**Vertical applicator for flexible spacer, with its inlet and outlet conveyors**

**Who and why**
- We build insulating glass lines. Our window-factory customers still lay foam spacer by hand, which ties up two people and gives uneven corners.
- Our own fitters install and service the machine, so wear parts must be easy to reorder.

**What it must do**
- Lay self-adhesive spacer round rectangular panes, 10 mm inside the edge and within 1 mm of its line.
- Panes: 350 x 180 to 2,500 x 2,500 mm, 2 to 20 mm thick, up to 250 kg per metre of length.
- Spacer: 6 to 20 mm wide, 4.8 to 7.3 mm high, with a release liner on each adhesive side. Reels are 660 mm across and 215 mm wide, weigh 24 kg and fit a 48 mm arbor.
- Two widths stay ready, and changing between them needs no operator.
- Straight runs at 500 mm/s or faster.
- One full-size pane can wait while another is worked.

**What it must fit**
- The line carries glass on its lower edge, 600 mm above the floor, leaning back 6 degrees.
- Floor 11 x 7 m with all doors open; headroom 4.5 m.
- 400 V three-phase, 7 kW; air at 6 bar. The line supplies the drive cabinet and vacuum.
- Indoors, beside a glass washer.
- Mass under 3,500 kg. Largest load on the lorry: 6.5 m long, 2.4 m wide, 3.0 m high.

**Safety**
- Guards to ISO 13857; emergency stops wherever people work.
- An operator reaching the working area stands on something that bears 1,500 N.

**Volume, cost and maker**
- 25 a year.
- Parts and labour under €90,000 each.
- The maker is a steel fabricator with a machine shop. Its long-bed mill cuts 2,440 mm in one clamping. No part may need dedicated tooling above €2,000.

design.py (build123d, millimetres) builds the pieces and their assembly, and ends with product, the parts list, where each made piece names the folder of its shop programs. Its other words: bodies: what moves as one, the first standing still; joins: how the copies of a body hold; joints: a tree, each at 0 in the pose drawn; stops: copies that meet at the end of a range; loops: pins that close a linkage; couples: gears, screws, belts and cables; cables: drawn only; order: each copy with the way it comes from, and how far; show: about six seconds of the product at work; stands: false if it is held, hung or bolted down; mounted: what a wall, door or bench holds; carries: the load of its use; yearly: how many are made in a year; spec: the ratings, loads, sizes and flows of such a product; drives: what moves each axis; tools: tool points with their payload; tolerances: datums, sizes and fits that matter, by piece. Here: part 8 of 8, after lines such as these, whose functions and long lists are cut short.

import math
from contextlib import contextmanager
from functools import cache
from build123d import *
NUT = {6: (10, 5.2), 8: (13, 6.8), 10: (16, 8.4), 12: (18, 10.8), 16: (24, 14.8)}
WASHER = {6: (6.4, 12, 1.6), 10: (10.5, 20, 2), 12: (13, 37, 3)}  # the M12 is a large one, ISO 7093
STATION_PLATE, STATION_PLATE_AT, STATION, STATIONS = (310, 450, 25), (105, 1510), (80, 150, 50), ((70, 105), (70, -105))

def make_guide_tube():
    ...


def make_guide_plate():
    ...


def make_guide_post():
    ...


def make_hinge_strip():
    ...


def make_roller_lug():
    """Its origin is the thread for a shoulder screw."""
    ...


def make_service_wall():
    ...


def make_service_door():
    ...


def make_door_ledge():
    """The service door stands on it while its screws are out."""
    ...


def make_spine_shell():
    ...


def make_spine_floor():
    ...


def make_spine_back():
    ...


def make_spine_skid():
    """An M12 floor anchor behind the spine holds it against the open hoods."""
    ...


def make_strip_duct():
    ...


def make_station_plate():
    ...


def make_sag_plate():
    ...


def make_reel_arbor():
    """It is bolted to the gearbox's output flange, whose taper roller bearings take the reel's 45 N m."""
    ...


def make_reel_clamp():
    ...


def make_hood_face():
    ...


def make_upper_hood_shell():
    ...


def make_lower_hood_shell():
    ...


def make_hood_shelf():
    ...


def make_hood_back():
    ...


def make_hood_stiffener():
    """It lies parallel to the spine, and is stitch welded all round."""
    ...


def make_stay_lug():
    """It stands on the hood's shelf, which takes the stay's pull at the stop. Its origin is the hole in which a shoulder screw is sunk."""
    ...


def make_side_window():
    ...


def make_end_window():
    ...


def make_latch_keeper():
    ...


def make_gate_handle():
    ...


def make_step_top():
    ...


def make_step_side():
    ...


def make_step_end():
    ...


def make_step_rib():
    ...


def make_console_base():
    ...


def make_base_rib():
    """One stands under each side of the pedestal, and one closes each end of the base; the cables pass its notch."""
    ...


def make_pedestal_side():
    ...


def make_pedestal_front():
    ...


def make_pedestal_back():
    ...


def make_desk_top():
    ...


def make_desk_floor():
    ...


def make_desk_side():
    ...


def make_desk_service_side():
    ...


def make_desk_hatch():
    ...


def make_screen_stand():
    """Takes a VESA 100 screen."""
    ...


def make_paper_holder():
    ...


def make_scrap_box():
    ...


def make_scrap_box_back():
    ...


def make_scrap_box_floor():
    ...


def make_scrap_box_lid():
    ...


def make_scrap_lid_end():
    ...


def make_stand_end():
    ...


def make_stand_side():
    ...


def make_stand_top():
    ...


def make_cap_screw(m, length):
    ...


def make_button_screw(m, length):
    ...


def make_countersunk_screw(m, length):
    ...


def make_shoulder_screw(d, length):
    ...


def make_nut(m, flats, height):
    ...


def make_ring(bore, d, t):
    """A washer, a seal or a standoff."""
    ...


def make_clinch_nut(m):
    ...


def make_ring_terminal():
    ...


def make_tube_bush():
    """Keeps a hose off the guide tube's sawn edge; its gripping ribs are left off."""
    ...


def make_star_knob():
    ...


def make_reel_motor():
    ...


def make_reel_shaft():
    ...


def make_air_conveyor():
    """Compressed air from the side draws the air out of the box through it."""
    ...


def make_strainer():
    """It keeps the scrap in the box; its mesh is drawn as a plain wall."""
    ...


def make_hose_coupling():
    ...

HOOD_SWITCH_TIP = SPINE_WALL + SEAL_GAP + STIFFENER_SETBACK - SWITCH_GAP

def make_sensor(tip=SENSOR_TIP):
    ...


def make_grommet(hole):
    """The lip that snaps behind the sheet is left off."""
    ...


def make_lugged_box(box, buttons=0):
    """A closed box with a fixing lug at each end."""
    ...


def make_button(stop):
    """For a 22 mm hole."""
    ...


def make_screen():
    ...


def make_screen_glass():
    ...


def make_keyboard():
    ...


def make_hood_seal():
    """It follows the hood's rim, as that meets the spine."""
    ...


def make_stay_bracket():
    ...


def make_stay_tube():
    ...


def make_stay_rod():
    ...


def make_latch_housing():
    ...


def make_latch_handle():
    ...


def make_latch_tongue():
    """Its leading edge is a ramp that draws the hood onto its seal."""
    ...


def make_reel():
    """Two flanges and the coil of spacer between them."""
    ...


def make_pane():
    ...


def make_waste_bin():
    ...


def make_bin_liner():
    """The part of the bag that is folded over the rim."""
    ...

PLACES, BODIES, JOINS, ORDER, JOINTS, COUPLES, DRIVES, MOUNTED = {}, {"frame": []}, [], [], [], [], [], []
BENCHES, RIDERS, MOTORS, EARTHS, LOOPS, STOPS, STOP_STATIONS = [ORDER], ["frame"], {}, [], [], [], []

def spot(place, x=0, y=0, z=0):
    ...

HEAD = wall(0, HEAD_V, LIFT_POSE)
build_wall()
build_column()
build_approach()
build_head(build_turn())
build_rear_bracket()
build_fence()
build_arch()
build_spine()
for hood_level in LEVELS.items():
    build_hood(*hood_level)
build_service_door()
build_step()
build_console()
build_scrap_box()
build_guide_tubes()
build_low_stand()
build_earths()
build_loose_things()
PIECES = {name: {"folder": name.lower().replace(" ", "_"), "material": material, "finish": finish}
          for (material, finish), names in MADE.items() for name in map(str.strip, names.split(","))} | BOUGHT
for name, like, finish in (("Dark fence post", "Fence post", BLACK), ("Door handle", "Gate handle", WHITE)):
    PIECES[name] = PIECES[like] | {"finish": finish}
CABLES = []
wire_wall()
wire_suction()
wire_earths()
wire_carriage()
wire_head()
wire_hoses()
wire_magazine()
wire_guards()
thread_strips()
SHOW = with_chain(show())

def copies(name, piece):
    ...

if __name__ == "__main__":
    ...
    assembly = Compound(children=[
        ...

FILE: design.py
        *copies("Roller lug", make_roller_lug()),  # Roller lug
        *copies("Sag plate", make_sag_plate()),  # Sag plate
        *copies("Latch keeper", make_latch_keeper()),  # Latch keeper
        *copies("Hinge strip", make_hinge_strip()),  # Hinge strip
        *copies("Spine shell", make_spine_shell()),  # Spine shell
        *copies("Spine floor", make_spine_floor()),  # Spine floor
        *copies("Spine back", make_spine_back()),  # Spine back
        *copies("Service wall", make_service_wall()),  # Service wall
        *copies("Clinch nut M6", make_clinch_nut(6)),  # Clinch nut M6
        *copies("Door ledge", make_door_ledge()),  # Door ledge
        *copies("Spine skid", make_spine_skid()),  # Spine skid
        *copies("Strip duct", make_strip_duct()),  # Strip duct
        *copies("Station plate", make_station_plate()),  # Station plate
        *copies("Grommet 14", make_grommet(14)),  # Grommet 14
        *copies("Grommet 50", make_grommet(50)),  # Grommet 50
        *copies("Button station", make_lugged_box(STATION, 3)),  # Button station
        *copies("Reel motor", make_reel_motor()),  # Reel motor
        *copies("Reel motor shaft", make_reel_shaft()),  # Reel motor shaft
        *copies("Shoulder screw 12x50", make_shoulder_screw(12, 50)),  # Shoulder screw 12x50
        *copies("Hood seal", make_hood_seal()),  # Hood seal
        *copies("Reel arbor", make_reel_arbor()),  # Reel arbor
        *copies("Countersunk screw M6x40", make_countersunk_screw(6, 40)),  # Countersunk screw M6x40
        *copies("Spacer reel", make_reel()),  # Spacer reel
        *copies("Reel clamp", make_reel_clamp()),  # Reel clamp
        *copies("Star knob", make_star_knob()),  # Star knob
        *copies("Hood switch", make_sensor(HOOD_SWITCH_TIP)),  # Hood switch
        *copies("Lower hood shell", make_lower_hood_shell()),  # Lower hood shell
        *copies("Hood face", make_hood_face()),  # Hood face
        *copies("Hood shelf", make_hood_shelf()),  # Hood shelf
        *copies("Hood back", make_hood_back()),  # Hood back
        *copies("Stay lug", make_stay_lug()),  # Stay lug
        *copies("Hood stiffener", make_hood_stiffener()),  # Hood stiffener
        *copies("Stay bracket", make_stay_bracket()),  # Stay bracket
        *copies("Stay tube", make_stay_tube()),  # Stay tube
        *copies("Stay rod", make_stay_rod()),  # Stay rod
        *copies("Side window", make_side_window()),  # Side window
        *copies("End window", make_end_window()),  # End window
        *copies("Latch housing", make_latch_housing()),  # Latch housing
        *copies("Latch handle", make_latch_handle()),  # Latch handle
        *copies("Latch nut", make_nut(22, 27, 6)),  # Latch nut
        *copies("Latch tongue", make_latch_tongue()),  # Latch tongue
        *copies("Upper hood shell", make_upper_hood_shell()),  # Upper hood shell
        *copies("Service door", make_service_door()),  # Service door
        *copies("Door handle", make_gate_handle()),  # Door handle
        *copies("Step top", make_step_top()),  # Step top
        *copies("Step side", make_step_side()),  # Step side
        *copies("Step end", make_step_end()),  # Step end
        *copies("Step rib", make_step_rib()),  # Step rib
        *copies("Console base", make_console_base()),  # Console base
        *copies("Base rib", make_base_rib()),  # Base rib
        *copies("Pedestal front", make_pedestal_front()),  # Pedestal front
        *copies("Pedestal back", make_pedestal_back()),  # Pedestal back
        *copies("Pedestal side", make_pedestal_side()),  # Pedestal side
        *copies("Desk floor", make_desk_floor()),  # Desk floor
        *copies("Desk top", make_desk_top()),  # Desk top
        *copies("Desk service side", make_desk_service_side()),  # Desk service side
        *copies("Desk side", make_desk_side()),  # Desk side
        *copies("Paper holder", make_paper_holder()),  # Paper holder
        *copies("Screen stand", make_screen_stand()),  # Screen stand
        *copies("Grommet 40", make_grommet(40)),  # Grommet 40
        *copies("Grommet 20", make_grommet(20)),  # Grommet 20
        *copies("Emergency stop", make_button(True)),  # Emergency stop
        *copies("Button nut", make_nut(22, 27, 6)),  # Button nut
        *copies("Start button", make_button(False)),  # Start button
        *copies("Reset button", make_button(False)),  # Reset button
        *copies("Desk hatch", make_desk_hatch()),  # Desk hatch
        *copies("Keyboard", make_keyboard()),  # Keyboard
        *copies("Button screw M4x16", make_button_screw(4, 16)),  # Button screw M4x16
        *copies("Screen", make_screen()),  # Screen
        *copies("Screen glass", make_screen_glass()),  # Screen glass
        *copies("Cap screw M4x12", make_cap_screw(4, 12)),  # Cap screw M4x12
        *copies("Scrap box", make_scrap_box()),  # Scrap box
        *copies("Scrap box back", make_scrap_box_back()),  # Scrap box back
        *copies("Scrap box floor", make_scrap_box_floor()),  # Scrap box floor
        *copies("Scrap box lid", make_scrap_box_lid()),  # Scrap box lid
        *copies("Scrap lid end", make_scrap_lid_end()),  # Scrap lid end
        *copies("Air conveyor", make_air_conveyor()),  # Air conveyor
        *copies("Strainer", make_strainer()),  # Strainer
        *copies("Guide post", make_guide_post()),  # Guide post
        *copies("Guide plate", make_guide_plate()),  # Guide plate
        *copies("Guide tube", make_guide_tube()),  # Guide tube
        *copies("Tube bush", make_tube_bush()),  # Tube bush
        *copies("Stand side", make_stand_side()),  # Stand side
        *copies("Stand end", make_stand_end()),  # Stand end
        *copies("Stand top", make_stand_top()),  # Stand top
        *copies("Ring terminal", make_ring_terminal()),  # Ring terminal
        *copies("Washer M6", make_ring(*WASHER[6])),  # Washer M6
        *copies("Nut M6", make_nut(6, *NUT[6])),  # Nut M6
        *copies("Hose coupling", make_hose_coupling()),  # Hose coupling
        *copies("Waste bin", make_waste_bin()),  # Waste bin
        *copies("Bin liner", make_bin_liner()),  # Bin liner
        *copies("Pane", make_pane()),  # Pane
    ])

product = {
    "name": "Vertical flexible-spacer applicator",
    "yearly": 25,
    "pieces": PIECES,
    "bodies": BODIES,
    "joins": JOINS,
    "joints": JOINTS,
    "stops": STOPS,
    "loops": LOOPS,
    "couples": COUPLES,
    "drives": DRIVES,
    "carries": [{"on": ["Step top-1"], "newtons": 1500}, {"on": ["Left belt beam-1"], "newtons": 6100}],  # an operator; 2.5 m of glass at 250 kg a metre
    # Dowel holes are reamed through both pieces at assembly; the hardened die guides the reamer into the tool plate.
    "tolerances": {"together": [["Tool plate", "Deck"], ["Motor shelf", "Suction carriage"], ["Die", "Tool plate"]]},
    "tools": [{"on": "Nose bracket-1", "at": spot(HEAD), "payload_kg": 5}],
    # Supply, from the line's cabinet (not drawn) to the terminal box: 400 V 3 x 16 A for the servo drives, 48 V 25 A, 24 V 10 A, air at 6 bar and vacuum.
    # The cabinet holds the main switch, a breaker for each rail (24 V in branches of 4 A at most), the drives with their overload trips, and the valves for cups, scrap and the lift's rail brake.
    # Each servo has one orange lead for power, earth and brake, and one green lead for its encoder and thermal protector:
    #   five belts, 1 kW, 6 A peak, 4 x 1 mm2: along the wall's back; two at a time carry glass
    #   glass travel, 0.75 kW, 7 A peak, 4 x 1 mm2: in the energy chain, with the cups' vacuum hose and their cylinder's two air hoses
    #   lift, 2 kW, 15 A peak, 4 x 2.5 mm2, with a 24 V 0.8 A brake: over the tie; the rail brake's air hose runs through the arch's chain
    #   approach, 0.4 kW, 4 A peak, and turn, 0.75 kW, 7 A peak, each with a 24 V 0.5 A brake: through the arch's chain
    #   both feeds and both metering rollers, 100 W 48 V, 8 A peak; three run at a time; 4 x 1 mm2: through the arch's chain, the hub's sleeve and a rotary chain in the drum
    #   both reels, 0.25 kW, 2 A peak: along the floor into the spine
    # 24 V, grey leads: two by way of the rear bracket's junction box to the head board, which switches the five valves (1 W each) and feeds the head's three light barriers;
    #   one with the bus to the strip guide's actuator (15 W); one to each of the six joint sensors;
    #   one to the arch post's junction box, for the four sag sensors, both hood switches, both button stations and the magazine's stop station; one to each of the ten pane sensors,
    #   the two gate switches and the other two stop stations; one to the beacon; three to the console.
    # Earth, green and yellow: a lead and a stud of its own for each wall frame, the arch post and the magazine. Console and fence carry only 24 V.
    # The four emergency stops, the gate switches and the hood switches have two channels each to the cabinet's safety relay, which takes all drives' torque off, drops the brakes
    #   and vents the air; that also closes the rail brake, as does a following error of the lift.
    "cables": CABLES,
    "order": ORDER,
    "show": SHOW,
    "stands": False,
    "mounted": MOUNTED,
    "spec": {"grams": 2950000,
             "volts": 400, "watts": 7000}}
